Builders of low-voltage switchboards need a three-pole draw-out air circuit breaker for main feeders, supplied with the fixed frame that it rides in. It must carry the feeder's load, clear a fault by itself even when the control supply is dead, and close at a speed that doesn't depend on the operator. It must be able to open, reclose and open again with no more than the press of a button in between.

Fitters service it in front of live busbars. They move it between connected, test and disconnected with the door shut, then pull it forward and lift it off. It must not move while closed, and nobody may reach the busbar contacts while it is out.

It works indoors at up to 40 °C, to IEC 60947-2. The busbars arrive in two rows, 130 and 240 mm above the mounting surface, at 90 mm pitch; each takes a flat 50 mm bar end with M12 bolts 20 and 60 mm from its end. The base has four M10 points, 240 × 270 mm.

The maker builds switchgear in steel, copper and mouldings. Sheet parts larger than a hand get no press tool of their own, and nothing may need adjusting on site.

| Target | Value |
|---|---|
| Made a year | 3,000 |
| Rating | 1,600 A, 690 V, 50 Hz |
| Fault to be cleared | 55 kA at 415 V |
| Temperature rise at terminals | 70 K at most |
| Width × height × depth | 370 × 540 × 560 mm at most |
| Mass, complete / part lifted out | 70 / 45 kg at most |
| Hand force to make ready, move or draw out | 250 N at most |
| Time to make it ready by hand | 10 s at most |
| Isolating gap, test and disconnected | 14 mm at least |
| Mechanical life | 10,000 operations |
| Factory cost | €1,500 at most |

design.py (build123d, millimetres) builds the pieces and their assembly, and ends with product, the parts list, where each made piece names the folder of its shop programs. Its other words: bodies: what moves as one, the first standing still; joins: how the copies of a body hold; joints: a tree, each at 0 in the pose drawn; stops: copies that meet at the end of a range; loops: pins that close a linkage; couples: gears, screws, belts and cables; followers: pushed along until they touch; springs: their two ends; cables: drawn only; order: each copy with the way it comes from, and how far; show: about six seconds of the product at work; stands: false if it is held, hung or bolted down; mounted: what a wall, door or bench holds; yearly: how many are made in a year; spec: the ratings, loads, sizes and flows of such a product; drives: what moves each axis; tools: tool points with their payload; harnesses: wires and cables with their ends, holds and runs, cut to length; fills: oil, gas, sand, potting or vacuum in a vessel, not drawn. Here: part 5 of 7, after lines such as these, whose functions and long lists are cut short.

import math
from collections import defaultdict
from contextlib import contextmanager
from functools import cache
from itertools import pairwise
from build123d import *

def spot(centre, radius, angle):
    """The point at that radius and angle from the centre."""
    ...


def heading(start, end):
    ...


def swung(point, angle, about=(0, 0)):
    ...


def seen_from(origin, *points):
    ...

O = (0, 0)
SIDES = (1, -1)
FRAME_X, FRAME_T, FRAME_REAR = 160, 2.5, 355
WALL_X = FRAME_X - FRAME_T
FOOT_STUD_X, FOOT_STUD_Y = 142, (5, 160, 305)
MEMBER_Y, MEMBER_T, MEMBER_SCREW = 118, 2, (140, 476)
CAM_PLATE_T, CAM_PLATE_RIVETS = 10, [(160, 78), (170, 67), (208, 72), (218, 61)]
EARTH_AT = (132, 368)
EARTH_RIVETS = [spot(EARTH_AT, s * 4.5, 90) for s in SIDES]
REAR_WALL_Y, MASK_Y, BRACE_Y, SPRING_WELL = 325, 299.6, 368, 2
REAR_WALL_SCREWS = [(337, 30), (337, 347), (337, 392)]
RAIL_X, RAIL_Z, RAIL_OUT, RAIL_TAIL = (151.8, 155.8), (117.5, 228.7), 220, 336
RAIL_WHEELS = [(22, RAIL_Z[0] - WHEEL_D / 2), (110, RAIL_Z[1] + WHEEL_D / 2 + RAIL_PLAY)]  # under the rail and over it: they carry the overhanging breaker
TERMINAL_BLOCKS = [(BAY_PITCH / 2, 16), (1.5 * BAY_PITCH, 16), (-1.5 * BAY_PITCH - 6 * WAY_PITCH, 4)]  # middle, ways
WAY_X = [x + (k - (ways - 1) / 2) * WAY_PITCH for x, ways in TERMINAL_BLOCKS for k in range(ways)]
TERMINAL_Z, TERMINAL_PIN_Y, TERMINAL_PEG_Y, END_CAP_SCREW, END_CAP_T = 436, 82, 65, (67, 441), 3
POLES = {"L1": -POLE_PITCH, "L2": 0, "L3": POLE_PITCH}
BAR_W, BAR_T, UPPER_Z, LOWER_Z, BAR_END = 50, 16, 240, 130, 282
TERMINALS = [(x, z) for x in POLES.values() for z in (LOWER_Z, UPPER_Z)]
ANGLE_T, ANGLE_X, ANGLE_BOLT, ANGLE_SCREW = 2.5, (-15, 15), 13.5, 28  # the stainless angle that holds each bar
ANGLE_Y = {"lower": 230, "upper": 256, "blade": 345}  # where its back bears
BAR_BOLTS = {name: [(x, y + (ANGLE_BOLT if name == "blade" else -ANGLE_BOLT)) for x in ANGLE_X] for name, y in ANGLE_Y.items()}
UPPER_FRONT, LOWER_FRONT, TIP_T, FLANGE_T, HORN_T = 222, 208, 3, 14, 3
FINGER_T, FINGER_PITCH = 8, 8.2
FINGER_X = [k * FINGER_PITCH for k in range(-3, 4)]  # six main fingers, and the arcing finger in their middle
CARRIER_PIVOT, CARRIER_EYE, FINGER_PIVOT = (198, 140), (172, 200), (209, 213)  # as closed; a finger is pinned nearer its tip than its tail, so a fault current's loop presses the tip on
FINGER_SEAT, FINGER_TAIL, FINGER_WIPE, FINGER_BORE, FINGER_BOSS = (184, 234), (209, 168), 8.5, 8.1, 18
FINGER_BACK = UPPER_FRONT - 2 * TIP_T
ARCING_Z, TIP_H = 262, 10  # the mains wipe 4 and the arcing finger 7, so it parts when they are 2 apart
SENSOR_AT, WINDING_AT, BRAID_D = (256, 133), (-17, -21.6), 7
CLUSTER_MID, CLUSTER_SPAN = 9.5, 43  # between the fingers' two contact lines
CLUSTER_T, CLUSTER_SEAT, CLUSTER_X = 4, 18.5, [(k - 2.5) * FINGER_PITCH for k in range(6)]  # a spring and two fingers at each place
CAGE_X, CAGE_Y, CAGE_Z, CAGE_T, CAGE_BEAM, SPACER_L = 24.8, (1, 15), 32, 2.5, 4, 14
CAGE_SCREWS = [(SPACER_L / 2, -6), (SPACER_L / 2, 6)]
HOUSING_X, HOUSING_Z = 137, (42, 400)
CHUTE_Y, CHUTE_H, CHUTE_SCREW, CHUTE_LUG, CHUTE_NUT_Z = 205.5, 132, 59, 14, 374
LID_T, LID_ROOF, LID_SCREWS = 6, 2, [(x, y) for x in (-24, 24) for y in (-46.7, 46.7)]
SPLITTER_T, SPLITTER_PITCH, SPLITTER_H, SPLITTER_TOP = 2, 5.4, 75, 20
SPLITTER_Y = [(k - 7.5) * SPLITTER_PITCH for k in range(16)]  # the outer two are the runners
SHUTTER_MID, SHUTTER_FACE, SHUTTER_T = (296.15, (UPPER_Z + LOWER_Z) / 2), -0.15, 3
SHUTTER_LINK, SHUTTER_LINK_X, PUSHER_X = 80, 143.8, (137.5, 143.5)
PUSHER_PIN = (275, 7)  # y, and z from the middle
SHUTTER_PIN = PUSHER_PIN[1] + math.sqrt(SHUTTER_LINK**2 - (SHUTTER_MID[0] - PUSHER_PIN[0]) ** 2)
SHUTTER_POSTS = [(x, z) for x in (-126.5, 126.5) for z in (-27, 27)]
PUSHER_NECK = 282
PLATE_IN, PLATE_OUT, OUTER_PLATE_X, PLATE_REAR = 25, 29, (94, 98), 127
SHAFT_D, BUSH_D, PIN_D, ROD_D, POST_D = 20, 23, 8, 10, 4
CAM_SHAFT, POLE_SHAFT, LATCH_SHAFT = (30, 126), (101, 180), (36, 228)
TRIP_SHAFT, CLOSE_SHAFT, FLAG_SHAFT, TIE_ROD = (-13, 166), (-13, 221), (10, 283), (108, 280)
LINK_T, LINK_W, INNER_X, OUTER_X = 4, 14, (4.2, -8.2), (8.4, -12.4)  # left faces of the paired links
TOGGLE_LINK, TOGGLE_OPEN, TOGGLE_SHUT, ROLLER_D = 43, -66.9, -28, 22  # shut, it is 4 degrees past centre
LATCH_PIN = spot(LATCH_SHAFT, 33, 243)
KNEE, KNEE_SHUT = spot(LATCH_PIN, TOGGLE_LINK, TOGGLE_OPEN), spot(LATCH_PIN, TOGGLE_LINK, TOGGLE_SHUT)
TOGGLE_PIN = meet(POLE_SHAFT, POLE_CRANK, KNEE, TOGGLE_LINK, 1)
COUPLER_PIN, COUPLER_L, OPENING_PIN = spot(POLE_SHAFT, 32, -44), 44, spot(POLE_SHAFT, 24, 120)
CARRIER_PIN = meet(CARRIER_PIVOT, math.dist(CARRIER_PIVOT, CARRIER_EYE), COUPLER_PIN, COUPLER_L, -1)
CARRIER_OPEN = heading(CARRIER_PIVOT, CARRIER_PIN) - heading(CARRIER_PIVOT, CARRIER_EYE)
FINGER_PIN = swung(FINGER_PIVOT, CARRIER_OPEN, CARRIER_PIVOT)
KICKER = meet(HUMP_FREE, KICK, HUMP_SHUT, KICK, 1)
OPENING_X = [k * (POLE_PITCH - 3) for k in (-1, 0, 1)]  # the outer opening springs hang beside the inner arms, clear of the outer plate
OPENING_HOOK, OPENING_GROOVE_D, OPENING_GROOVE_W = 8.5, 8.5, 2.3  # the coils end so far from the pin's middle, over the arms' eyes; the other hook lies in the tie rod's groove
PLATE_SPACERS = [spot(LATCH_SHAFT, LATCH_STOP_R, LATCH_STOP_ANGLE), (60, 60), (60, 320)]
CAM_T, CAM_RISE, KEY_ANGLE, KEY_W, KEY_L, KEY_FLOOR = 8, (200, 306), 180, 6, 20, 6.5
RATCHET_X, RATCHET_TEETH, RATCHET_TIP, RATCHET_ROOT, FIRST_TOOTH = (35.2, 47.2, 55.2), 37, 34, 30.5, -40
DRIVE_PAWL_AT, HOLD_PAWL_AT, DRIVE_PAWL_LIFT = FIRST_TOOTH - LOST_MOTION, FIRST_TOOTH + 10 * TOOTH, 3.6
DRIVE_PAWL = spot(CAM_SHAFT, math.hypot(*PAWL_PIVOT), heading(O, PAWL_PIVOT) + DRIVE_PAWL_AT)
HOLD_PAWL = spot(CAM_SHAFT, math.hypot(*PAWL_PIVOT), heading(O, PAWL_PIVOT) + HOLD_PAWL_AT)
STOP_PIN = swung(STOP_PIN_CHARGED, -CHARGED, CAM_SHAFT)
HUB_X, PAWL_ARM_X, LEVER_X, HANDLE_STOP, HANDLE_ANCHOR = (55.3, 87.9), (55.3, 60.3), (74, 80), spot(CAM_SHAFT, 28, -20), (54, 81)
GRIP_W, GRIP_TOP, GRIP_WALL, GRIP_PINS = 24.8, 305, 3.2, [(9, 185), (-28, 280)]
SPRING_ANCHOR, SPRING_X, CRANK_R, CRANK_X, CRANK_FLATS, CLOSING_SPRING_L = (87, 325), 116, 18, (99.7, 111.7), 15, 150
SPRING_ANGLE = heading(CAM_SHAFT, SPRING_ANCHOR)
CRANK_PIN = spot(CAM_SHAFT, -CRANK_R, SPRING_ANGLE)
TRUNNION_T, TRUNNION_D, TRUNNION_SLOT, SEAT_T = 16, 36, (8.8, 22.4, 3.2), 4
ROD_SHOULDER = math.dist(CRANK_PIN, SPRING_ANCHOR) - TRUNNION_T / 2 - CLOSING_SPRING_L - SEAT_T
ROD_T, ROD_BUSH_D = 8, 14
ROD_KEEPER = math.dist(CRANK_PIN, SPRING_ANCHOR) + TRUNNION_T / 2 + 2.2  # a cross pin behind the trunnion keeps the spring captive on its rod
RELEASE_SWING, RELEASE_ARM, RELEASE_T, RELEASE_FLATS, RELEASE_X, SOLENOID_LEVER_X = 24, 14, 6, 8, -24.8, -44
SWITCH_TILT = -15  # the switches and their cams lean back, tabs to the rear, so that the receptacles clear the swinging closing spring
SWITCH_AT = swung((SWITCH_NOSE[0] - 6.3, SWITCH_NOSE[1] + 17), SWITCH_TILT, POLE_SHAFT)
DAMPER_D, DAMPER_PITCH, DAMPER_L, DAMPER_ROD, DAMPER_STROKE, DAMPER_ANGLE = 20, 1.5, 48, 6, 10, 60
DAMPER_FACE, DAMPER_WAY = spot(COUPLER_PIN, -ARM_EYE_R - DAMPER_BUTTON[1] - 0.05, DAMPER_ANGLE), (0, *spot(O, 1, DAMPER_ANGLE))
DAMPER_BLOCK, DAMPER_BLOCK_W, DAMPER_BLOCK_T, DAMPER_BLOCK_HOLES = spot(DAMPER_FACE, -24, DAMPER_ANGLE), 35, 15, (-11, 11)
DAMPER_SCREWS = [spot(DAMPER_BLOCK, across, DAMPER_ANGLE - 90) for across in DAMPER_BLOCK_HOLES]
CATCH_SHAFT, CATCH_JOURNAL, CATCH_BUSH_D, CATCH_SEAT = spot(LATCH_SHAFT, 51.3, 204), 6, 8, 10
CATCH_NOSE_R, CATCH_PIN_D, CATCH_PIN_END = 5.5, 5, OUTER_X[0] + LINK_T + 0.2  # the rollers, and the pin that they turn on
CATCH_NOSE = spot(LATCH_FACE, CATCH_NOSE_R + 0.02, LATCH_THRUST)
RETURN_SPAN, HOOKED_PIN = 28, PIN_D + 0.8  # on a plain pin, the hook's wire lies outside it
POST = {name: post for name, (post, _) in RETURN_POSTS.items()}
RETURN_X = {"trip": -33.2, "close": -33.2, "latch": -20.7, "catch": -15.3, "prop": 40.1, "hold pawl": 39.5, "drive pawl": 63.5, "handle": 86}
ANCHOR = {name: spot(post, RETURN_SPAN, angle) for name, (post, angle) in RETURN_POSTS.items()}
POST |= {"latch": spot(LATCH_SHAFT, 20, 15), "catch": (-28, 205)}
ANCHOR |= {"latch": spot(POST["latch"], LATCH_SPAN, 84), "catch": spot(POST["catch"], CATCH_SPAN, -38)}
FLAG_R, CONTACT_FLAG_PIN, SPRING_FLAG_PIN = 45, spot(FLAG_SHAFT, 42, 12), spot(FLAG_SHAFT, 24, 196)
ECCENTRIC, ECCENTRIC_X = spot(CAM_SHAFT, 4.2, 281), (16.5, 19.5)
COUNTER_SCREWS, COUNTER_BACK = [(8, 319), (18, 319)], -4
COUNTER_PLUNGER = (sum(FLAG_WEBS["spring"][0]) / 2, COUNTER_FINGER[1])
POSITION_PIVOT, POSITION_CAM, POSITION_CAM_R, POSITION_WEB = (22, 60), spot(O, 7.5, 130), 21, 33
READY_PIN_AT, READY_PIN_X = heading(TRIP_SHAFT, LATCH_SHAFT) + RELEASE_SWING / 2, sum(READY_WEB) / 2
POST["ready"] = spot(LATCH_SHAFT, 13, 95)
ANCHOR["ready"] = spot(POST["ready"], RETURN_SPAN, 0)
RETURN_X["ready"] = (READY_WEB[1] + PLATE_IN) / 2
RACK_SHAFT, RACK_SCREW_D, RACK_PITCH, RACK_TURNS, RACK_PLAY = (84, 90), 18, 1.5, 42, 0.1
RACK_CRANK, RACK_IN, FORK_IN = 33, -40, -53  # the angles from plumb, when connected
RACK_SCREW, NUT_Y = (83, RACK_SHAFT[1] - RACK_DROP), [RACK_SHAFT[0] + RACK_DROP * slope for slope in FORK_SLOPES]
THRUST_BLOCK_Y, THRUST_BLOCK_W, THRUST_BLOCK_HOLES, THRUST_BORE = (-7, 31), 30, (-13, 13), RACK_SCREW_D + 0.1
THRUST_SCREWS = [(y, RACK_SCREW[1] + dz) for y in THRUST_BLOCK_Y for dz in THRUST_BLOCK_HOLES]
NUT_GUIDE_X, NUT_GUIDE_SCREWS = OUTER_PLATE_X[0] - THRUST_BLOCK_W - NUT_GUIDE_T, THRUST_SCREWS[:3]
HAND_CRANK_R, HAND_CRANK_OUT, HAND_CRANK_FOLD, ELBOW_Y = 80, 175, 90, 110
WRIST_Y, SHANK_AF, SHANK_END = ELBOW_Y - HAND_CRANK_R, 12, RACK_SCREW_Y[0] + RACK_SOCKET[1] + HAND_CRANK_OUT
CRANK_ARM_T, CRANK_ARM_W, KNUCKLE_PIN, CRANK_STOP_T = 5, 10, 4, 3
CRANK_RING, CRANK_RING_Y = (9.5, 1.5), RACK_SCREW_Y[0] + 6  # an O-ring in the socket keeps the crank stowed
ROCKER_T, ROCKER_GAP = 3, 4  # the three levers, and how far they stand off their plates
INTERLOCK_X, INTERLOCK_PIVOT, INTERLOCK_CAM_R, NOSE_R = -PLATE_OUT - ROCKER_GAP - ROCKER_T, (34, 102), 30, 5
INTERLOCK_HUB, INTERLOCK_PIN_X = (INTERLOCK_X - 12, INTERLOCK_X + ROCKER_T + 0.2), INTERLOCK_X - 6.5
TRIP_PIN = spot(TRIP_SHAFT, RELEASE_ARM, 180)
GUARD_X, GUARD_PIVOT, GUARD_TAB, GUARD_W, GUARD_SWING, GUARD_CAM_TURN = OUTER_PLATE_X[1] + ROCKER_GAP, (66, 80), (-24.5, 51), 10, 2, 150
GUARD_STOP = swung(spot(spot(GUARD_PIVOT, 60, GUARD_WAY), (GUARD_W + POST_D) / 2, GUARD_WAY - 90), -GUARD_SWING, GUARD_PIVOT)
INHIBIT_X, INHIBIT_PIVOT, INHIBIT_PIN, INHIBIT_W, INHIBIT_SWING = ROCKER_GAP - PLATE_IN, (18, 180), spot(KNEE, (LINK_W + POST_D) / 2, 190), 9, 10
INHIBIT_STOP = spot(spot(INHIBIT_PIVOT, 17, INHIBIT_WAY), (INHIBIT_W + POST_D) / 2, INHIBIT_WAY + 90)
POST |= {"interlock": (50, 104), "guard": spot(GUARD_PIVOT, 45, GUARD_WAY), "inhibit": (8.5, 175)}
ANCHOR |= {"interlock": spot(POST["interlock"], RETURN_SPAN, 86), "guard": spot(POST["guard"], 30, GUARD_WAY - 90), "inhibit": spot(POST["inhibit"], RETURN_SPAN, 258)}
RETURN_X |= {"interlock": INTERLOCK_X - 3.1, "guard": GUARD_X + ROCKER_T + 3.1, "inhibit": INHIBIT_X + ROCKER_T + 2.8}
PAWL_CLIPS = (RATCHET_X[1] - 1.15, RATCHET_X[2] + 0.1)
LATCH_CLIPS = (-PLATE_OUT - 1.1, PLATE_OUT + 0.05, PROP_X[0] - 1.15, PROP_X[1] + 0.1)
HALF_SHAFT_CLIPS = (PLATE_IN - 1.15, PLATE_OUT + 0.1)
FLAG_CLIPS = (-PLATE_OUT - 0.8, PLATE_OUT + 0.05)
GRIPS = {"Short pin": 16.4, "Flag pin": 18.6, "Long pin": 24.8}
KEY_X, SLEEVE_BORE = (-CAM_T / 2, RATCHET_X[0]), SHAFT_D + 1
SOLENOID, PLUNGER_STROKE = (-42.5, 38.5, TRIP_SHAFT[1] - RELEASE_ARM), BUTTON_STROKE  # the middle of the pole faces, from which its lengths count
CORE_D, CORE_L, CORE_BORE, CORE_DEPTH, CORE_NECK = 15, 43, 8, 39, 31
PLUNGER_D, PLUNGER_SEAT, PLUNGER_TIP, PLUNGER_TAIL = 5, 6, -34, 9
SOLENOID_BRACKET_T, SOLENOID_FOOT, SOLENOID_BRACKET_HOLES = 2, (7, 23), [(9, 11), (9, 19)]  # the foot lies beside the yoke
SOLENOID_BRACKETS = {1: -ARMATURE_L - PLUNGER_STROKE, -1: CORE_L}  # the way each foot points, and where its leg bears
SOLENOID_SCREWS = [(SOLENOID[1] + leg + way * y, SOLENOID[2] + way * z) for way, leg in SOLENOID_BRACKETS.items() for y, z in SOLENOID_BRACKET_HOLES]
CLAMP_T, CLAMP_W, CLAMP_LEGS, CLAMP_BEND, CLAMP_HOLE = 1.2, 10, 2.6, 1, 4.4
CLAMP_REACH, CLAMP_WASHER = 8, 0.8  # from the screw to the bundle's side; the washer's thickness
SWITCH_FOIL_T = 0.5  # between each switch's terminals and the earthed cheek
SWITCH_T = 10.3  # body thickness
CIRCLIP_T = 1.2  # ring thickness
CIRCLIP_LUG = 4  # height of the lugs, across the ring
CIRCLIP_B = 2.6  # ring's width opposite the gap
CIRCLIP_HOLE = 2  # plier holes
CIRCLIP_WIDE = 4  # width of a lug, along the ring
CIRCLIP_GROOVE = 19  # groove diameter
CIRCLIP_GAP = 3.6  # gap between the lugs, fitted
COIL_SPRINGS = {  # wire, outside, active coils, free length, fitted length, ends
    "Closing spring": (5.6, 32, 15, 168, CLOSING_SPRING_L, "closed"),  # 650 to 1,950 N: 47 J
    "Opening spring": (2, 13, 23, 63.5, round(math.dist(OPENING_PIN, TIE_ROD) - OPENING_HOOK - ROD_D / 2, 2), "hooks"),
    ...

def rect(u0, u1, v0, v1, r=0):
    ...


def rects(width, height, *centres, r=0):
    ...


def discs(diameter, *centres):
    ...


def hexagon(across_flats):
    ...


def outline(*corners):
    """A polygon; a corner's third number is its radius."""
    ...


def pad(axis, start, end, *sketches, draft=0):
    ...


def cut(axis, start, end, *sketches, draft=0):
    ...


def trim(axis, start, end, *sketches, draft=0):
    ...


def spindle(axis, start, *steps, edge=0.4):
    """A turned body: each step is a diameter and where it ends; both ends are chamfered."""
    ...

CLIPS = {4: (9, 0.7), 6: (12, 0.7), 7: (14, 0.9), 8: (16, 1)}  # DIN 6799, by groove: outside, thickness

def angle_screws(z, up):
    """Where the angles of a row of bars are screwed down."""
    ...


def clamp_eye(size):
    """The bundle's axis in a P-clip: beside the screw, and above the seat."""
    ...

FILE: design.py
@cache
def make_circlip_ring():
    inner = CIRCLIP_GROOVE / 2  # it sits on the groove's floor
    across = CIRCLIP_GAP / 2 + CIRCLIP_WIDE / 2  # from the middle to a plier hole
    with BuildPart() as ring:
        with BuildSketch() as flat:
            with Locations((0, 0.2 * CIRCLIP_B)):
                Circle(inner + 0.8 * CIRCLIP_B)  # off centre: the ring thins towards its lugs
            with Locations((-across, -0.6 * inner), (across, -0.6 * inner)):
                Rectangle(CIRCLIP_WIDE, inner + CIRCLIP_LUG, align=(Align.CENTER, Align.MAX))
            Circle(inner + CIRCLIP_LUG, mode=Mode.INTERSECT)
            Circle(inner, mode=Mode.SUBTRACT)
            Rectangle(CIRCLIP_GAP, inner + 2 * CIRCLIP_LUG, align=(Align.CENTER, Align.MAX), mode=Mode.SUBTRACT)
            fillet(flat.vertices(), 0.15 * CIRCLIP_B)
            down = math.sqrt((inner + CIRCLIP_LUG - CIRCLIP_HOLE) ** 2 - across**2)
            with Locations((-across, -down), (across, -down)):
                Circle(CIRCLIP_HOLE / 2, mode=Mode.SUBTRACT)  # for the pliers
        extrude(amount=CIRCLIP_T)
    return ring.part


@cache
def make_spring_post(length):
    with BuildPart() as post:  # DIN 1469; z = 0 in the neck
        spindle("z", 1.9 - length, (POST_D, -0.5), (2.8, 0.5), (POST_D, 1.9), edge=0.3)
    return post.part


@cache
def make_drive_stud():
    with BuildPart() as stud:  # grooved shank; z = 0 under the head
        spindle("z", -10, (POST_D, 0), (7, 1.6), edge=0.5)
    return stud.part


HEADS = {  # diameter and height, by thread
    "ISO4762": {6: (10, 6)},
    "ISO7380": {4: (7.6, 2.2), 5: (9.5, 2.75), 6: (10.5, 3.3)},
    "ISO7045": {3: (5.6, 2.4)},
    "TAPPING": {2.9: (5.5, 2.4), 4.8: (9.1, 4), 6.3: (12, 5.2)},
}


@cache
def make_screw(standard, d, length):
    across, high = HEADS[standard][d]
    with BuildPart() as screw:
        point = [(0.1 * d, -length), (d / 2, 0.8 * d - length)] if standard == "TAPPING" else [(0.4 * d, -length), (d / 2, 0.1 * d - length)]
        revolve(Plane.XZ * outline((0, -length), *point, (d / 2, 0), (across / 2, 0), (across / 2, high, high * (0.1 if standard == "ISO4762" else 0.7)), (0, high)), Axis.Z)
        cut("z", high, 0.45 * high, hexagon(round(1.25 * d) / 2) if standard in ("ISO4762", "ISO7380") else rects(0.9 * d, 0.2 * d, O) + rects(0.2 * d, 0.9 * d, O))
    return screw.part


@cache
def make_shoulder_screw():
    with BuildPart() as screw:  # z = 0 at the shoulder
        spindle("z", -3.5, (5, 0), (6, 4.4), (10, 6.9))
        cut("z", 6.9, 4.9, hexagon(3))
    return screw.part


@cache
def make_nut():
    with BuildPart() as nut:
        spindle("z", 0, (11.5, 5.2), edge=0.6)
        trim("z", 0, 5.2, hexagon(10) - discs(6, O))
    return nut.part


@cache
def make_rivet(d, grip):
    rim, high = 0.875 * d, 0.6 * d
    crown = (rim**2 + high**2) / (2 * high)
    with BuildPart() as rivet:
        with BuildSketch(Plane.XZ):
            with BuildLine():
                RadiusArc((0, high), (rim, 0), crown)
                Polyline((rim, 0), (d / 2, 0), (d / 2, -grip), (rim, -grip))
                RadiusArc((rim, -grip), (0, -grip - high), crown)
                Line((0, -grip - high), (0, high))
            make_face()
        revolve(axis=Axis.Z)
    return rivet.part


@cache
def make_clip(groove):
    outside, thickness = CLIPS[groove]
    with BuildPart() as clip:  # open toward +x
        pad("z", 0, thickness, discs(outside, O) - discs(groove, O) - rect(0, outside, -0.32 * groove, 0.32 * groove))
    return clip.part


@cache
def make_pin(d, length):
    with BuildPart() as pin:
        spindle("z", 0, (d, length), edge=d / 10)
    return pin.part


@cache
def make_ring(outside, bore, length):
    """A washer, or the room that a coil spring fills."""
    with BuildPart() as ring:
        pad("z", 0, length, discs(outside, O) - discs(bore, O))
    return ring.part


@cache
def make_o_ring(bore, cord):
    with BuildPart() as ring:
        Torus((bore + cord) / 2, cord / 2)
    return ring.part


def make_spring(name):
    wire, outside, _, _, fitted, _ = COIL_SPRINGS[name]
    return make_ring(outside, outside - 2 * wire, fitted)


# ---------------------------------------------------------------- fitting: each copy's place, body, joins and step

RIGHT, LEFT, REAR, FRONT, UP, DOWN = (1, 0, 0), (-1, 0, 0), (0, 1, 0), (0, -1, 0), (0, 0, 1), (0, 0, -1)
HANDS = {"left": -1, "right": 1}
WHEELS = ("lower wheel", "upper wheel")
BOND_FACES = ((-PLATE_OUT, LEFT), (-HOUSING_X, RIGHT))
HOME = Location()
PLACES, BODIES, JOINS, SPRINGS, HOLDS, STEPS = defaultdict(list), defaultdict(list), [], [], defaultdict(dict), [[]]


def at(x, point=O, angle=0):
    return Location((x, *point), (angle, 0, 0))


def facing(way, *origin):
    return Plane(origin, z_dir=way).location


def either(side, inner, thickness):
    """The left face of a flat piece that lies that far from the middle, on either side."""
    return inner if side > 0 else -inner - thickness


def on_wall(side, point):
    """On a side plate's inner face, with x outward."""
    return Location((side * WALL_X, *point), (0, 90 - 90 * side, 0))


def on_switch(side, inset=SWITCH_FOIL_T + SWITCH_T / 2, thickness=0):
    """An auxiliary switch's own axes, so far inside the cheek; a piece of that thickness lies inward from there."""
    x = either(side, HOUSING_X - inset - thickness, thickness) + thickness
    return Plane((x, *SWITCH_AT), x_dir=(0, *spot(O, 1, SWITCH_TILT)), z_dir=LEFT)


def listed(vector):
    return [round(v, 3) for v in vector]


def route(*moves):
    """The way out of its place: directions, each followed by its length."""
    legs = [[length * v for v in way] for way, length in zip(moves[::2], moves[1::2])]
    return {"path": legs} if len(legs) > 1 else {"from": list(moves[0]), "travel": moves[1]}


def fit(piece, body, moves, *places, **joined):
    copies = [f"{piece}-{len(PLACES[piece]) + k + 1}" for k in range(len(places))]
    PLACES[piece] += places
    BODIES[body] += copies
    STEPS[-1].append({"put": copies, **({"in_place": moves} if isinstance(moves, str) else route(*moves) if moves else {})})
    JOINS.extend([copy, other, how] for how, others in joined.items() for other in others for copy in copies)
    return copies


def fit_with_last(piece, body, *places):
    """The moving part of the bought unit that was fitted last."""
    copies = fit(piece, body, None, *places)
    STEPS[-1].pop()
    STEPS[-1][-1]["put"] = STEPS[-1][-1]["put"] + copies


@contextmanager
def group(name, *moves, **more):
    STEPS.append([])
    yield
    steps = STEPS.pop()
    STEPS[-1] += [{"group": name, "steps": steps}, {"put": [f"@{name}"], **route(*moves), **more}]


def drive_in(piece, body, way, *seats, then=(), **joined):
    """Screws, rivets, washers and nuts, by the points that they seat on; a screw's name ends in its length."""
    length = float(piece.split("x")[-1]) if "x" in piece else 12
    return fit(piece, body, (way, length + 2, *then), *[facing(way, *seat) for seat in seats], **joined)


def on_washer(piece, body, way, *seats, washer="Washer M6"):
    drive_in(washer, body, way, *seats)
    drive_in(piece, body, way, *[Vector(seat) + Vector(way) * 1.6 for seat in seats])


def clip_on(groove, body, point, angle, *starts):
    way = (0, *spot(O, 1, angle))
    fit(f"Clip {groove}", body, (way, 2 * groove), *[Plane((x + 0.025, *point), x_dir=-Vector(way), z_dir=RIGHT).location for x in starts])


def pin_up(piece, body, x, point, clip_angle, moves=None):
    """A clevis pin from the left, with its head at x, and its clip."""
    fit(piece, body, moves or (LEFT, GRIPS[piece] + 3), at(x, point))
    clip_on(7, body, point, clip_angle, x + GRIPS[piece] + 0.1)


def seat_spring(piece, moves, first, start, second, end):
    (copy,) = fit(piece, first, moves, facing(Vector(end) - Vector(start), *start))
    SPRINGS.append({"copy": copy, "from": [first, list(start)], "to": [second, list(end)]})


def hook_spring(piece, moves, x, first, post, second, other, diameters=(POST_D, POST_D)):
    way = heading(post, other)
    seat_spring(piece, moves, first, (x, *spot(post, diameters[0] / 2, way)), second, (x, *spot(other, -diameters[1] / 2, way)))


def press_post(length, body, way, name, where, into):
    fit(f"Spring post 4x{length}", body, (way, length), facing(way, RETURN_X[name], *where[name]), press=into)


def clamp_lead(harness, way, clamps, screw="Screw M4x6", washer="Washer M4"):
    """P-clips are slipped on a harness and screwed down. Each has a size, a seat, and the way from the bundle to its screw."""
    for name, (size, seat, leg) in clamps.items():
        plane, (beside, above) = Plane(seat, x_dir=leg, z_dir=way), clamp_eye(size)
        (clamp,) = fit(f"Cable clamp {size}", "breaker", (way, 10), plane.location)
        HOLDS[harness][name] = {"by": clamp, "at": listed(plane.from_local_coords((beside, 0, above))), "along": listed(plane.y_dir), "after": clamp}
    for piece, height in ((washer, CLAMP_LEGS), (screw, CLAMP_LEGS + CLAMP_WASHER)):
        drive_in(piece, "breaker", way, *[Vector(seat) + Vector(way) * height for _, seat, _ in clamps.values()])


def clamp_on_bosses(harness, way, clamps):
    clamp_lead(harness, way, clamps, "Tapping screw 2.9x9.5", "Large washer M3")


def bolt_up(screw, body, x, name, head, nut):
    """Two bolts through a bar and what lies on it, with conical washers under the nuts."""
    out, back = (UP, DOWN) if head > nut else (DOWN, UP)
    for piece, way, z in ((screw, out, head), ("Conical washer M6", back, nut), ("Nut M6", back, nut + 1.5 * back[2])):
        drive_in(piece, body, way, *[(x + dx, y, z) for dx, y in BAR_BOLTS[name]])


def fit_rear_wall():
    mid_y, mid_z = SHUTTER_MID
    fit("Rear wall", "frame", None, HOME)
    for k, (x, z) in enumerate(TERMINALS):
        with group(f"terminal {k + 1}", REAR, 60):
            fit("Blade", "frame", None, Pos(x, 0, z))
            fit("Bar angle", "frame", (UP, 10), Location((x, ANGLE_Y["blade"], z + BAR_T / 2), (0, 0, 180)))
            bolt_up("Cap screw M6x30", "frame", x, "blade", z + BAR_T / 2 + ANGLE_T, z - BAR_T / 2)
    drive_in("Tapping screw 4.8x16", "frame", REAR, *on_front(ANGLE_Y["blade"] + ANGLE_T, *angle_screws(LOWER_Z, 1), *angle_screws(UPPER_Z, 1)))
    fit("Lower shutter plate", "lower shutter", (FRONT, 15), at(0, SHUTTER_MID, 180))
    fit("Upper shutter plate", "upper shutter", (FRONT, 30), at(0, SHUTTER_MID))
    drive_in("Large washer M3", "frame", FRONT, *[(x, MASK_Y - 6.9, mid_z + z) for x, z in SHUTTER_POSTS])
    drive_in("Tapping screw 2.9x13", "frame", FRONT, *[(x, MASK_Y - 7.7, mid_z + z) for x, z in SHUTTER_POSTS])
    for side in HANDS.values():
        x, out, head = side * sum(PUSHER_X) / 2, (side, 0, 0), side * (SHUTTER_LINK_X + 2.3)
        seat_spring("Shutter spring", (FRONT, 50), "frame", (x, REAR_WALL_Y + SPRING_WELL, mid_z), "pushers", (x, PUSHER_NECK, mid_z))
        pusher = fit("Shutter pusher", "pushers", (FRONT, 125), at(x - 3, (0, mid_z)))
        for name, up in (("lower", -1), ("upper", 1)):
            near, far = (PUSHER_PIN[0], mid_z + up * PUSHER_PIN[1]), (mid_y, mid_z + up * SHUTTER_PIN)
            fit("Shutter link", f"{name} shutter links", (out, 20), at(either(side, SHUTTER_LINK_X, 2), near, heading(near, far)))
            drive_in("Drive stud 4x10", "pushers", out, (head, *near), press=pusher)
            drive_in("Drive stud 4x10", f"{name} shutter", out, (head, *far), press=[f"{name.title()} shutter plate-1"])

def fit_guide_frame():
    fit_rear_wall()
    for hand, side in HANDS.items():
        out, inward = (side, 0, 0), (-side, 0, 0)
        with group(f"{hand} wall", out, 40):
            plate = fit(f"{hand.title()} side plate", "frame", None, HOME)
            fit("Clinch stud M6x16", "frame", (DOWN, 18), *[Pos(side * FOOT_STUD_X, y, 0) for y in FOOT_STUD_Y], press=plate)
            fit("Cam plate", "frame", (inward, 30), at(either(side, WALL_X - CAM_PLATE_T, CAM_PLATE_T)))
            drive_in("Rivet 5x12.5", "frame", out, *[(side * FRAME_X, *p) for p in CAM_PLATE_RIVETS])
            for piece in ("Earth leaf", "Earth clamp"):
                fit(piece, "frame", (inward, 30), on_wall(side, EARTH_AT))
            drive_in("Rivet 4x6.3", "frame", out, *[(side * FRAME_X, *p) for p in EARTH_RIVETS])
            for name, wheel in zip(WHEELS, RAIL_WHEELS):
                with group(f"{hand} {name}", inward, 15):
                    stud = fit("Wheel stud", "frame", None, on_wall(side, wheel), stake=plate)
                    fit("Wheel inner ring", "frame", (out, 15), facing(out, side * RAIL_X[0], *wheel), press=stud)
                    fit_with_last("Wheel outer ring", f"{hand} {name}", facing(out, side * RAIL_X[0], *wheel))
        drive_in("Tapping screw 4.8x16", "frame", out, *[(side * FRAME_X, *p) for p in REAR_WALL_SCREWS])
    fit("Floor pan", "frame", (UP, 15, FRONT, 340), HOME)
    drive_in("Nut M6", "frame", UP, *[(s * FOOT_STUD_X, y, 2 * FRAME_T) for s in SIDES for y in FOOT_STUD_Y])
    with group("terminal rail", FRONT, 150):
        carrier = fit("Terminal carrier", "frame", None, HOME)
        fit("Control contact", "frame", (DOWN, 20), *[at(x) for x in WAY_X], press=carrier)
        for x, ways in TERMINAL_BLOCKS:
            fit("Terminal block" if ways > 4 else "Short terminal block", "frame", (UP, 25), Pos(x, 0, TERMINAL_Z), snap=carrier)
    for side in HANDS.values():
        fit("End cap", "frame", ((side, 0, 0), 10), Location((side * FRAME_X, *END_CAP_SCREW), (0, 0, 90 - 90 * side)))
        drive_in("Tapping screw 2.9x9.5", "frame", (side, 0, 0), (side * (FRAME_X + 1.5), *END_CAP_SCREW))
    fit("Cross member", "frame", (UP, 35), HOME)
    drive_in("Screw M5x8", "frame", FRONT, *[(s * MEMBER_SCREW[0], MEMBER_Y - MEMBER_T, MEMBER_SCREW[1]) for s in SIDES])


def fit_sensor(pole, x):
    place = at(x, SENSOR_AT)
    with group(f"{pole} sensor", FRONT, 75):
        case = fit("Sensor case", "breaker", None, place)
        with group(f"{pole} Rogowski coil", FRONT, 25):
            former = fit("Rogowski former", "breaker", None, place)
            coil = fit("Rogowski coil", "breaker", "wound", place, glue=former + case)
        with group(f"{pole} supply transformer", FRONT, 20):
            bobbin = fit("Supply bobbin", "breaker", None, place)
            fit("Supply winding", "breaker", "wound", place, linked=bobbin)
            core = fit("Core bar", "breaker", (RIGHT, 70), place, glue=bobbin)
            fit("Sensor core", "breaker", (UP, 15), place, glue=core + coil)
        with group(f"{pole} sensor lid", FRONT, 10):
            lid = fit("Sensor lid", "breaker", None, place, glue=case)
            fit("Sensor header", "breaker", (FRONT, 15), place, glue=lid)


def finger_body(pole, dx):
    return f"{pole} fingers" if dx else f"{pole} arcing finger"


def fit_moving_contact(pole, x):
    carrier_at, finger_at = at(x, CARRIER_PIVOT, CARRIER_OPEN), at(x, FINGER_PIN, CARRIER_OPEN - FINGER_WIPE)
    back, seat = (0, *spot(O, 1, CARRIER_OPEN)), swung(FINGER_SEAT, CARRIER_OPEN, CARRIER_PIVOT)
    with group(f"{pole} moving contact", FRONT, 50):
        carrier = fit("Contact carrier", f"{pole} carrier", None, carrier_at)
        for k, dx in enumerate(FINGER_X):
            body, (piece, tip, z) = finger_body(pole, dx), ("Contact finger", "Moving tip", UPPER_Z) if dx else ("Arcing finger", "Arcing tip", ARCING_Z)
            seat_spring("Contact spring", (back, 35), f"{pole} carrier", (x + dx, *seat), body, (x + dx, *spot(seat, COIL_SPRINGS["Contact spring"][4], CARRIER_OPEN)))
            with group(f"{pole} finger {k + 1}", back, 25):
                finger = fit(piece, body, None, finger_at * at(dx))
                fit(tip, body, (back, 10), finger_at * at(dx, *seen_from(FINGER_PIVOT, (FINGER_BACK, z))), braze=finger)
        fit("Dowel 8x75", f"{pole} carrier", (RIGHT, 80), facing(RIGHT, x - 37.5, *FINGER_PIN), press=carrier)
        fit("Coupler", f"{pole} coupler", (FRONT, 25), at(x, COUPLER_PIN, heading(COUPLER_PIN, CARRIER_PIN)))
        pin_up("Long pin", f"{pole} carrier", x + OUTER_X[1], CARRIER_PIN, 180)


def fit_pole(pole, x):
    over, under = LOWER_Z + BAR_T / 2, UPPER_Z - BAR_T / 2
    fit_sensor(pole, x)
    with group(f"{pole} lower terminal", FRONT, 90):
        fit("Lower bar", "breaker", None, Pos(x, 0, LOWER_Z))
        fit("Braid flange", "breaker", (DOWN, 10), Pos(x, 0, over - BAR_T))
        fit("Bar angle", "breaker", (UP, 10), Pos(x, ANGLE_Y["lower"], over))
        bolt_up("Cap screw M6x40", "breaker", x, "lower", over + ANGLE_T, over - BAR_T - FLANGE_T)
    with group(f"{pole} fixed contact", FRONT, 90):
        upper = fit("Upper bar", "breaker", None, Pos(x, 0, UPPER_Z))
        fit("Fixed tip", "breaker", (FRONT, 5), Pos(x, UPPER_FRONT, UPPER_Z), braze=upper)
        with group(f"{pole} arcing horn", UP, 5):
            horn = fit("Arcing horn", "breaker", None, Pos(x, 0, under + BAR_T))
            fit("Horn tip", "breaker", (FRONT, 5), Pos(x, UPPER_FRONT, ARCING_Z), braze=horn)
        fit("Bar angle", "breaker", (DOWN, 10), Location((x, ANGLE_Y["upper"], under), (0, 180, 0)))
        bolt_up("Cap screw M6x30", "breaker", x, "upper", under - ANGLE_T, under + BAR_T + HORN_T)
    drive_in("Tapping screw 4.8x16", "breaker", FRONT, *[(x + dx, ANGLE_Y[name] - ANGLE_T, z) for name, z in (("lower", over + ANGLE_SCREW), ("upper", under - ANGLE_SCREW)) for dx in ANGLE_X])
    fit_moving_contact(pole, x)


def fit_arc_chute(pole, x):
    rim = HOUSING_Z[1]
    plates = [Location((x, CHUTE_Y + y, rim - SPLITTER_TOP), (0, 0, 180 * (k % 2))) for k, y in enumerate(SPLITTER_Y)]
    with group(f"{pole} arc chute", UP, CHUTE_H + 10):
        fit("Chute body", "breaker", None, Pos(x, CHUTE_Y, rim))
        fit("Arc runner", "breaker", (UP, 115), plates[0], plates[-1])
        fit("Splitter", "breaker", (UP, 100), *plates[1:-1])
        fit("Chute baffle", "breaker", (UP, 25), Pos(x, CHUTE_Y, rim - SPLITTER_TOP))
        fit("Chute lid", "breaker", (UP, 10), Pos(x, CHUTE_Y, rim))
        drive_in("Tapping screw 2.9x13", "breaker", UP, *[(x + dx, CHUTE_Y + y, rim + LID_T) for dx, y in LID_SCREWS])
    for side, way in ((-1, FRONT), (1, REAR)):
        fit("Nut M6", "breaker", (way, 22), Location((x, CHUTE_Y + side * CHUTE_SCREW, CHUTE_NUT_Z), (180, 0, 90)))
        on_washer("Cap screw M6x40", "breaker", UP, (x, CHUTE_Y + side * CHUTE_SCREW, rim + LID_T))


def fit_cluster(name, x, z):
    place = Pos(x, BAR_END, z)
    with group(name, REAR, 25):
        fit("Cluster spacer", "breaker", None, place)
        for way, over in ((UP, HOME), (DOWN, Rot(0, 180, 0))):
            for side in SIDES:
                fit("Cluster finger", "breaker", (way, 10), *[place * over * at(dx + side * FINGER_PITCH / 4) for dx in CLUSTER_X])
            for dx in CLUSTER_X:
                foot, head = ((x + dx, BAR_END + CLUSTER_MID, z + way[2] * height) for height in (CLUSTER_SEAT, CAGE_Z))
                seat_spring("Cluster spring", (way, 10), "breaker", foot, "breaker", head)
        fit("Cluster cage", "breaker", (REAR, 40), place)
        drive_in("Screw M4x8", "breaker", RIGHT, *[(x + CAGE_X + CAGE_T - 0.03, BAR_END + y, z + dz) for y, dz in CAGE_SCREWS])
    drive_in("Screw M5x25", "breaker", REAR, (x, BAR_END + SPACER_L, z))


def fit_solenoid():
    (x, y, z), place = SOLENOID, Pos(SOLENOID)
    front, rear = (Location((x, y + leg, z), (90 - 90 * way, 0, 0)) for way, leg in SOLENOID_BRACKETS.items())
    with group("flux-shift release", LEFT, 15):
        core = fit("Solenoid core", "breaker", None, place)
        with group("trip coil", FRONT, 40):
            bobbin = fit("Solenoid bobbin", "breaker", None, place, glue=core)
            fit("Solenoid coil", "breaker", "wound", place, linked=bobbin)
        fit("Solenoid yoke", "breaker", (FRONT, 40), place, press=core)
        seat_spring("Plunger spring", (FRONT, 45), "breaker", (x, y + CORE_DEPTH, z), "plunger", (x, y + PLUNGER_TAIL, z))
        with group("plunger", FRONT, 15):
            plunger = fit("Solenoid plunger", "plunger", None, place)
            armature = fit("Armature", "plunger", (FRONT, 50), place, press=plunger)
            magnet = fit("Holding magnet", "plunger", (REAR, 20), place, glue=armature)
            fit("Pole piece", "plunger", (REAR, 20), place, glue=magnet)
        fit("Solenoid bracket", "breaker", (REAR, 20), rear)
        drive_in("Screw M5x6", "breaker", REAR, (x, y + CORE_L + SOLENOID_BRACKET_T, z))
        fit("Solenoid bracket", "breaker", (FRONT, 40), front)
    drive_in("Pan screw M3x6", "breaker", RIGHT, *[(-PLATE_IN, *p) for p in SOLENOID_SCREWS])


def fit_damper():
    below = tuple(-v for v in DAMPER_WAY)
    with group("opening damper", RIGHT, 55):
        fit("Damper block", "breaker", None, at(0, DAMPER_BLOCK, DAMPER_ANGLE - 90))
        fit("Damper case", "breaker", (DAMPER_WAY, 35), at(0, DAMPER_FACE, DAMPER_ANGLE - 90))
        fit_with_last("Damper rod", "damper", at(0, DAMPER_FACE, DAMPER_ANGLE - 90))
        fit("Damper nut", "breaker", (below, 20), at(0, spot(DAMPER_BLOCK, -DAMPER_BLOCK_T / 2, DAMPER_ANGLE), DAMPER_ANGLE + 90))
    drive_in("Screw M6x12", "breaker", LEFT, *[(-PLATE_OUT, *p) for p in DAMPER_SCREWS])


def fit_toggle():
    with group("latch and toggle", RIGHT, 75):
        hub = fit("Latch hub", "latch", None, at(0, LATCH_SHAFT))
        for way, x in zip((RIGHT, LEFT), OUTER_X):
            latch = fit("Trip latch", "latch", (way, 20), at(x, LATCH_SHAFT), press=hub)
        press_post(16, "latch", LEFT, "latch", POST, latch)
        fit("Upper link", "upper links", (REAR, 40), *[at(x, LATCH_PIN, TOGGLE_OPEN) for x in INNER_X])
        pin_up("Long pin", "upper links", OUTER_X[1], LATCH_PIN, 0)
        fit("Roller", "upper links", (REAR, 25), at(0, KNEE))
        fit("Toggle link", "lower links", (REAR, 25), *[at(x, KNEE, heading(KNEE, TOGGLE_PIN)) for x in OUTER_X])
        pin_up("Long pin", "upper links", OUTER_X[1], KNEE, 270)


def fit_catch():
    with group("catch", RIGHT, 75):
        shaft = fit("Catch shaft", "catch", None, at(0, CATCH_SHAFT))
        for way, x, roller_x in zip((RIGHT, LEFT), INNER_X, OUTER_X):
            catch = fit("Trip catch", "catch", (way, 30), at(x, CATCH_SHAFT), press=shaft)
            fit("Catch roller", "catch", (way, 10), at(roller_x, CATCH_NOSE))
        fit("Catch pin", "catch", (LEFT, 30), at(0, CATCH_NOSE))
        clip_on(4, "catch", CATCH_NOSE, 330, CATCH_PIN_END)
        press_post(16, "catch", LEFT, "catch", POST, catch)
    hook_spring("Catch spring", (UP, 8, FRONT, 40), RETURN_X["catch"], "breaker", ANCHOR["catch"], "catch", POST["catch"])


def fit_flags():
    below = (0, *spot(O, -1, READY_PIN_AT))
    fit("Spring pin 4x32", "trip shaft", (below, 35), facing(below, READY_PIN_X, *spot(TRIP_SHAFT, 26.3, READY_PIN_AT)), press=["Trip shaft-1"])
    with group("ready flag", RIGHT, 100):
        flag = fit("Ready flag", "ready flag", None, at(0, LATCH_SHAFT))
        press_post(10, "ready flag", RIGHT, "ready", POST, flag)
    fit("Flag shaft", "breaker", (RIGHT, 150), at(0, FLAG_SHAFT))
    fit("Contact flag", "contact flag", (RIGHT, 70), at(0, FLAG_SHAFT))
    flag = fit("Spring flag", "spring flag", (RIGHT, 45), at(0, FLAG_SHAFT))
    fit("Charge link", "charge link", (RIGHT, 100), at(0, ECCENTRIC))
    drive_in("Drive stud 4x10", "spring flag", RIGHT, (23, *SPRING_FLAG_PIN), press=flag)


def fit_between_plates():
    """From the left plate to the right one."""
    cam_at = at(0, CAM_SHAFT)
    plate = fit("Left mechanism plate", "breaker", None, HOME)
    drive_in("Plate boss", "breaker", LEFT, (-PLATE_OUT, *CAM_SHAFT), weld=plate)
    drive_in("Bush", "breaker", RIGHT, (-PLATE_IN, *CAM_SHAFT), press=plate)
    drive_in("Catch bush", "breaker", LEFT, (-PLATE_IN, *CATCH_SHAFT), press=plate)
    press_post(16, "breaker", RIGHT, "catch", ANCHOR, plate)
    for name, way in (("trip", LEFT), ("close", LEFT), ("latch", RIGHT)):
        press_post(10, "breaker", way, name, ANCHOR, plate)
    fit("Plate spacer", "breaker", (RIGHT, 15), *[at(0, p) for p in PLATE_SPACERS])
    fit_damper()
    drive_in("Screw M5x12", "breaker", LEFT, *[(-PLATE_OUT, *p) for p in PLATE_SPACERS])
    fit_solenoid()
    for name, centre in (("trip", TRIP_SHAFT), ("close", CLOSE_SHAFT)):
        with group(f"{name} release", RIGHT, 75):
            shaft = fit(f"{name.title()} shaft", f"{name} shaft", None, at(0, centre))
            lever = fit("Release lever", f"{name} shaft", (LEFT, 30), at(RELEASE_X, centre), press=shaft)
            press_post(16, f"{name} shaft", LEFT, name, POST, lever)
        hook_spring("Return spring", (LEFT, 25), RETURN_X[name], "breaker", ANCHOR[name], f"{name} shaft", POST[name])
    fit_rocker("Interlock lever", "interlock", "Return spring", *plate, -PLATE_OUT, -1, INTERLOCK_PIVOT)
    with group("solenoid lever", LEFT, 20):
        lever = fit("Release lever", "trip shaft", None, at(SOLENOID_LEVER_X, TRIP_SHAFT, 180), press=["Trip shaft-1"])
        fit("Grooved pin 4x12", "trip shaft", (RIGHT, 15), facing(RIGHT, SOLENOID_LEVER_X, *TRIP_PIN), press=lever)
    lever = fit_rocker("Inhibit lever", "inhibit", "Return spring", *plate, -PLATE_IN, 1, INHIBIT_PIVOT)
    drive_in("Grooved pin 4x12", "inhibit lever", RIGHT, (INHIBIT_X, *INHIBIT_PIN), press=lever)
    drive_in("Grooved pin 4x12", "breaker", RIGHT, (-PLATE_OUT, *INHIBIT_STOP), press=plate)
    fit("Latch shaft", "breaker", (RIGHT, 150), at(0, LATCH_SHAFT))
    fit_catch()
    fit_toggle()
    fit("Kicker", "breaker", (RIGHT, 60), at(0, KICKER))
    hook_spring("Latch spring", (REAR, 90), RETURN_X["latch"], "breaker", ANCHOR["latch"], "latch", POST["latch"])
    with group("cam shaft", RIGHT, 85, turn={"at": [0, *CAM_SHAFT], "axis": list(RIGHT), "angle": 90}):
        fit("Cam shaft", "cam", None, cam_at)
        fit("Key", "cam", (FRONT, 10), at(KEY_X[0], CAM_SHAFT, KEY_ANGLE))
        fit("Closing cam", "cam", (LEFT, 50), cam_at)
        fit("Cam sleeve", "cam", (LEFT, 40), cam_at)
        fit("Eccentric", "cam", (RIGHT, 110), cam_at)
    fit("Circlip ring", "cam", (LEFT, 8), facing(RIGHT, -36.35, *CAM_SHAFT))
    fit_flags()
    with group("right plate", RIGHT, 95):
        plate = fit("Right mechanism plate", "breaker", None, HOME)
        drive_in("Plate boss", "breaker", RIGHT, (PLATE_OUT, *CAM_SHAFT), weld=plate)
        drive_in("Bush", "breaker", LEFT, (PLATE_IN, *CAM_SHAFT), press=plate)
        drive_in("Catch bush", "breaker", RIGHT, (PLATE_IN, *CATCH_SHAFT), press=plate)
        for name in ("prop", "hold pawl"):
            press_post(16, "breaker", RIGHT, name, ANCHOR, plate)
        press_post(10, "breaker", LEFT, "ready", ANCHOR, plate)
        fit("Pawl rod", "breaker", (RIGHT, 15), at(0, HOLD_PAWL))
        drive_in("Screw M5x12", "breaker", LEFT, (PLATE_IN, *HOLD_PAWL))
        fit("Position flag", "position flag", (RIGHT, 15), at(0, POSITION_PIVOT))
        pin_up("Short pin", "breaker", PLATE_IN, POSITION_PIVOT, 270)
    drive_in("Screw M5x12", "breaker", RIGHT, *[(PLATE_OUT, *p) for p in PLATE_SPACERS])
    drive_in("Screw M6x12", "breaker", RIGHT, *[(PLATE_OUT, *p) for p in DAMPER_SCREWS])
    hook_spring("Return spring", (UP, 5, REAR, 90), RETURN_X["ready"], "breaker", ANCHOR["ready"], "ready flag", POST["ready"])
    clip_on(6, "breaker", FLAG_SHAFT, 0, *FLAG_CLIPS)
    clip_on(8, "breaker", LATCH_SHAFT, 45, *LATCH_CLIPS[:3])
    clip_on(8, "trip shaft", TRIP_SHAFT, 180, *HALF_SHAFT_CLIPS)
    clip_on(8, "close shaft", CLOSE_SHAFT, 180, *HALF_SHAFT_CLIPS)
    fit("Counter", "breaker", (FRONT, 35), HOME)
    fit_with_last("Counter plunger", "counter", Pos(*on_front(0, COUNTER_PLUNGER)))
    drive_in("Pan screw M3x6", "breaker", RIGHT, *[(PLATE_OUT + 2, *p) for p in COUNTER_SCREWS])


def fit_charging_gear():
    cam_at = at(0, CAM_SHAFT)
    fit("Key", "cam", (FRONT, 55), at(KEY_X[1], CAM_SHAFT, KEY_ANGLE))
    prop = fit("Closing prop", "prop", (RIGHT, 85), at(0, LATCH_SHAFT))
    press_post(16, "prop", RIGHT, "prop", POST, prop)
    clip_on(8, "breaker", LATCH_SHAFT, 45, LATCH_CLIPS[3])
    hook_spring("Return spring", (RIGHT, 80), RETURN_X["prop"], "breaker", ANCHOR["prop"], "prop", POST["prop"])
    with group("hold pawl", RIGHT, 80):
        pawl = fit("Pawl", "hold pawl", None, at(RATCHET_X[1], HOLD_PAWL, HOLD_PAWL_AT))
        press_post(16, "hold pawl", LEFT, "hold pawl", POST, pawl)
    clip_on(8, "breaker", HOLD_PAWL, 0, *PAWL_CLIPS)
    hook_spring("Return spring", (UP, 10, RIGHT, 80), RETURN_X["hold pawl"], "breaker", ANCHOR["hold pawl"], "hold pawl", POST["hold pawl"])
    with group("ratchet", RIGHT, 85):
        wheel = fit("Ratchet wheel", "cam", None, cam_at)
        fit("Stop pin", "cam", (LEFT, 25), facing(LEFT, RATCHET_X[2], *STOP_PIN), press=wheel)
    with group("handle", RIGHT, 70):
        hub = fit("Handle hub", "handle", None, cam_at)
        arm = fit("Pawl arm", "handle", (LEFT, 10), cam_at, weld=hub)
        lever = fit("Handle lever", "handle", (RIGHT, 20), cam_at, weld=hub)
        fit("Dowel 8x24", "handle", (RIGHT, 20), facing(RIGHT, LEVER_X[0], *HANDLE_STOP), press=lever)
        pawl = fit("Pawl", "drive pawl", (LEFT, 5), at(RATCHET_X[1], DRIVE_PAWL, DRIVE_PAWL_AT - DRIVE_PAWL_LIFT))
        fit("Pawl stud", "handle", (LEFT, 20), at(0, DRIVE_PAWL), stake=arm)
        press_post(16, "drive pawl", RIGHT, "drive pawl", POST, pawl)
        press_post(10, "handle", RIGHT, "drive pawl", ANCHOR, arm)
        hook_spring("Return spring", (FRONT, 60), RETURN_X["drive pawl"], "handle", ANCHOR["drive pawl"], "drive pawl", POST["drive pawl"])
        grip = fit("Handle grip", "handle", (FRONT, 40), at(sum(LEVER_X) / 2, CAM_SHAFT))
        fit("Spring pin 4x22", "handle", (RIGHT, 30), *[facing(RIGHT, sum(LEVER_X) / 2 - 11, *p) for p in GRIP_PINS], press=lever + grip)


def fit_racking_shaft():
    with group("racking shaft", RIGHT, 265):
        shaft = fit("Racking shaft", "racking shaft", None, at(0, RACK_SHAFT))
        fit("Position cam", "racking shaft", (RIGHT, 120), at(0, RACK_SHAFT), weld=shaft)
        fit("Racking fork", "racking shaft", (RIGHT, 85), at(0, RACK_SHAFT, FORK_IN - 90), weld=shaft)


def fit_hand_crank():
    x, z = RACK_SCREW
    place = Pos(x, 0, z)
    with group("hand crank", FRONT, 200):
        fit("Crank arm", "crank arm", None, place)
        for piece, body, way, y in (("Crank shank", "hand crank", REAR, ELBOW_Y), ("Crank grip", "crank grip", FRONT, WRIST_Y)):
            fork = fit(piece, body, (way, 15), place)
            drive_in("Dowel 4x10", body, RIGHT, (x - 5, y, z), press=fork)
        fit("Crank ring", "crank grip", (FRONT, 30), facing(REAR, x, CRANK_RING_Y, z))
    fit("Crank stop", "hand crank", (REAR, 10), place)
    drive_in("Screw M5x12", "hand crank", REAR, (x, SHANK_END + CRANK_STOP_T, z))


def fit_racking_screw():
    (x, z), outer = RACK_SCREW, OUTER_PLATE_X[1]
    with group("outer plate", RIGHT, 85):
        plate = fit("Outer plate", "breaker", None, HOME)
        drive_in("Plate boss", "breaker", LEFT, (OUTER_PLATE_X[0], *CAM_SHAFT), weld=plate)
        drive_in("Bush", "breaker", RIGHT, (outer, *CAM_SHAFT), press=plate)
        press_post(16, "breaker", LEFT, "handle", {"handle": HANDLE_ANCHOR}, plate)
        with group("racking screw", LEFT, 35):
            fit("Racking screw", "racking screw", None, Pos(x, 0, z))
            for y, moves in zip(THRUST_BLOCK_Y, ((FRONT, 25), (REAR, 105))):
                fit("Thrust block", "breaker", moves, Pos(x, y, z))
            fit("Racking nut", "racking nut", (REAR, 95), Pos(x, NUT_Y[0], z))
            fit_hand_crank()
        drive_in("Screw M5x12", "breaker", RIGHT, *[(outer, *p) for p in THRUST_SCREWS])
    drive_in("Screw M5x12", "breaker", RIGHT, (outer, *HOLD_PAWL))
    fit("Nut guide", "breaker", (LEFT, 4.5, DOWN, 50), at(NUT_GUIDE_X))
    drive_in("Screw M5x12", "breaker", LEFT, *[(NUT_GUIDE_X, *p) for p in NUT_GUIDE_SCREWS])
    hook_spring("Handle spring", (REAR, 12, UP, 22, REAR, 80), RETURN_X["handle"], "breaker", HANDLE_ANCHOR, "handle", HANDLE_STOP, (POST_D, HOOKED_PIN))


def fit_closing_spring():
    rod_at, along, across = at(SPRING_X, CRANK_PIN, SPRING_ANGLE), (0, *spot(O, 1, SPRING_ANGLE)), (0, *spot(O, 1, SPRING_ANGLE + 90))
    crank = fit("Spring crank", "cam", (RIGHT, 55), at(0, CAM_SHAFT))
    fit("Spring pin 4x32", "cam", (across, 40), facing(across, sum(CRANK_X) / 2, *spot(CAM_SHAFT, -16, SPRING_ANGLE + 90)), press=crank + ["Cam shaft-1"])
    with group("closing spring", RIGHT, 60):
        rod = fit("Spring rod", "spring rod", None, rod_at)
        fit("Rod bush", "spring rod", (RIGHT, 12), facing(RIGHT, SPRING_X - ROD_T / 2, *CRANK_PIN), press=rod)
        fit("Spring seat", "spring rod", (along, 185), rod_at * Pos(0, ROD_SHOULDER, 0))
        ends = [(SPRING_X, *spot(CRANK_PIN, ROD_SHOULDER + SEAT_T + length, SPRING_ANGLE)) for length in (0, CLOSING_SPRING_L)]
        seat_spring("Closing spring", (along, 180), "spring rod", ends[0], "trunnion", ends[1])
        fit("Spring trunnion", "trunnion", (along, 30), at(SPRING_X, SPRING_ANCHOR, SPRING_ANGLE))
        fit("Spring pin 4x22", "spring rod", (RIGHT, 25), facing(RIGHT, SPRING_X - 11, *spot(CRANK_PIN, ROD_KEEPER, SPRING_ANGLE)), press=rod)
    fit("Crank pin", "cam", (RIGHT, 55), at(0, CRANK_PIN), press=crank)

def fit_pole_shaft():
    with group("pole shaft", REAR, 70):
        shaft = fit("Pole shaft", "pole shaft", None, at(0, POLE_SHAFT))
        for x in sorted((x + dx for x in POLES.values() for dx in INNER_X), key=abs):
            fit("Pole arm", "pole shaft", (RIGHT if x > 0 else LEFT, 150), at(x, POLE_SHAFT), weld=shaft)
        fit("Switch cam", "pole shaft", (RIGHT, 50), at(GUARD_X - 1, POLE_SHAFT, GUARD_CAM_TURN), weld=shaft)
        for side in HANDS.values():  # welded on their inner faces; the outer ones locate the shaft
            fit("Switch cam", "pole shaft", ((side, 0, 0), 20), at(either(side, HOUSING_X - 7.7, 6), POLE_SHAFT, SWITCH_TILT), weld=shaft)
    pin_up("Long pin", "lower links", OUTER_X[1], TOGGLE_PIN, 0, (LEFT, 50, UP, 180))
    fit("Flag link", "flag link", (UP, 10, REAR, 90), at(INNER_X[1] - 2.2, OPENING_PIN, heading(OPENING_PIN, CONTACT_FLAG_PIN)))
    drive_in("Drive stud 4x10", "contact flag", RIGHT, (INNER_X[1] + 0.1, *CONTACT_FLAG_PIN), press=["Contact flag-1"])
    fit("Tie rod", "breaker", (LEFT, 290), at(0, TIE_ROD))
    for x, spring_x in zip(POLES.values(), OPENING_X):
        pin = "Short pin" if x else "Flag pin"
        pin_up(pin, "pole shaft", x - INNER_X[1] - GRIPS[pin], OPENING_PIN, 120, None if x else (LEFT, 50, REAR, 60))
        hook_spring("Opening spring", (FRONT, 20), spring_x, "breaker", TIE_ROD, "pole shaft", OPENING_PIN, (ROD_D, 2 * OPENING_HOOK))


def fit_rocker(piece, name, spring, plate, face, side, pivot):
    """A sprung lever on a sleeve, to that side of its plate's face."""
    body, out, end = piece.lower(), (side, 0, 0), face + side * (ROCKER_GAP + ROCKER_T + 0.2)
    press_post(16, "breaker", out, name, ANCHOR, [plate])
    drive_in("Pivot sleeve", "breaker", out, (face, *pivot))
    with group(body, out, 20):
        lever = fit(piece, body, None, at(face + either(side, ROCKER_GAP, ROCKER_T)))
        press_post(10, body, out, name, POST, lever)
    drive_in("Washer M5", "breaker", out, (end, *pivot))
    drive_in("Screw M5x12", "breaker", out, (end + side, *pivot))
    hook_spring(spring, (out, 20), RETURN_X[name], "breaker", ANCHOR[name], body, POST[name])
    return lever


def fit_interlocks():
    cam = fit("Interlock cam", "racking shaft", (LEFT, 125), at(0, RACK_SHAFT))
    fit("Spring pin 4x24", "racking shaft", (DOWN, 45), facing(UP, INTERLOCK_PIN_X, RACK_SHAFT[0], RACK_SHAFT[1] - 12), press=cam + ["Racking shaft-1"])
    fit("Grooved pin 4x12", "breaker", (RIGHT, 20), facing(RIGHT, OUTER_PLATE_X[0], *GUARD_STOP), press=["Outer plate-1"])
    fit_rocker("Crank guard", "guard", "Guard spring", "Outer plate-1", OUTER_PLATE_X[1], 1, GUARD_PIVOT)
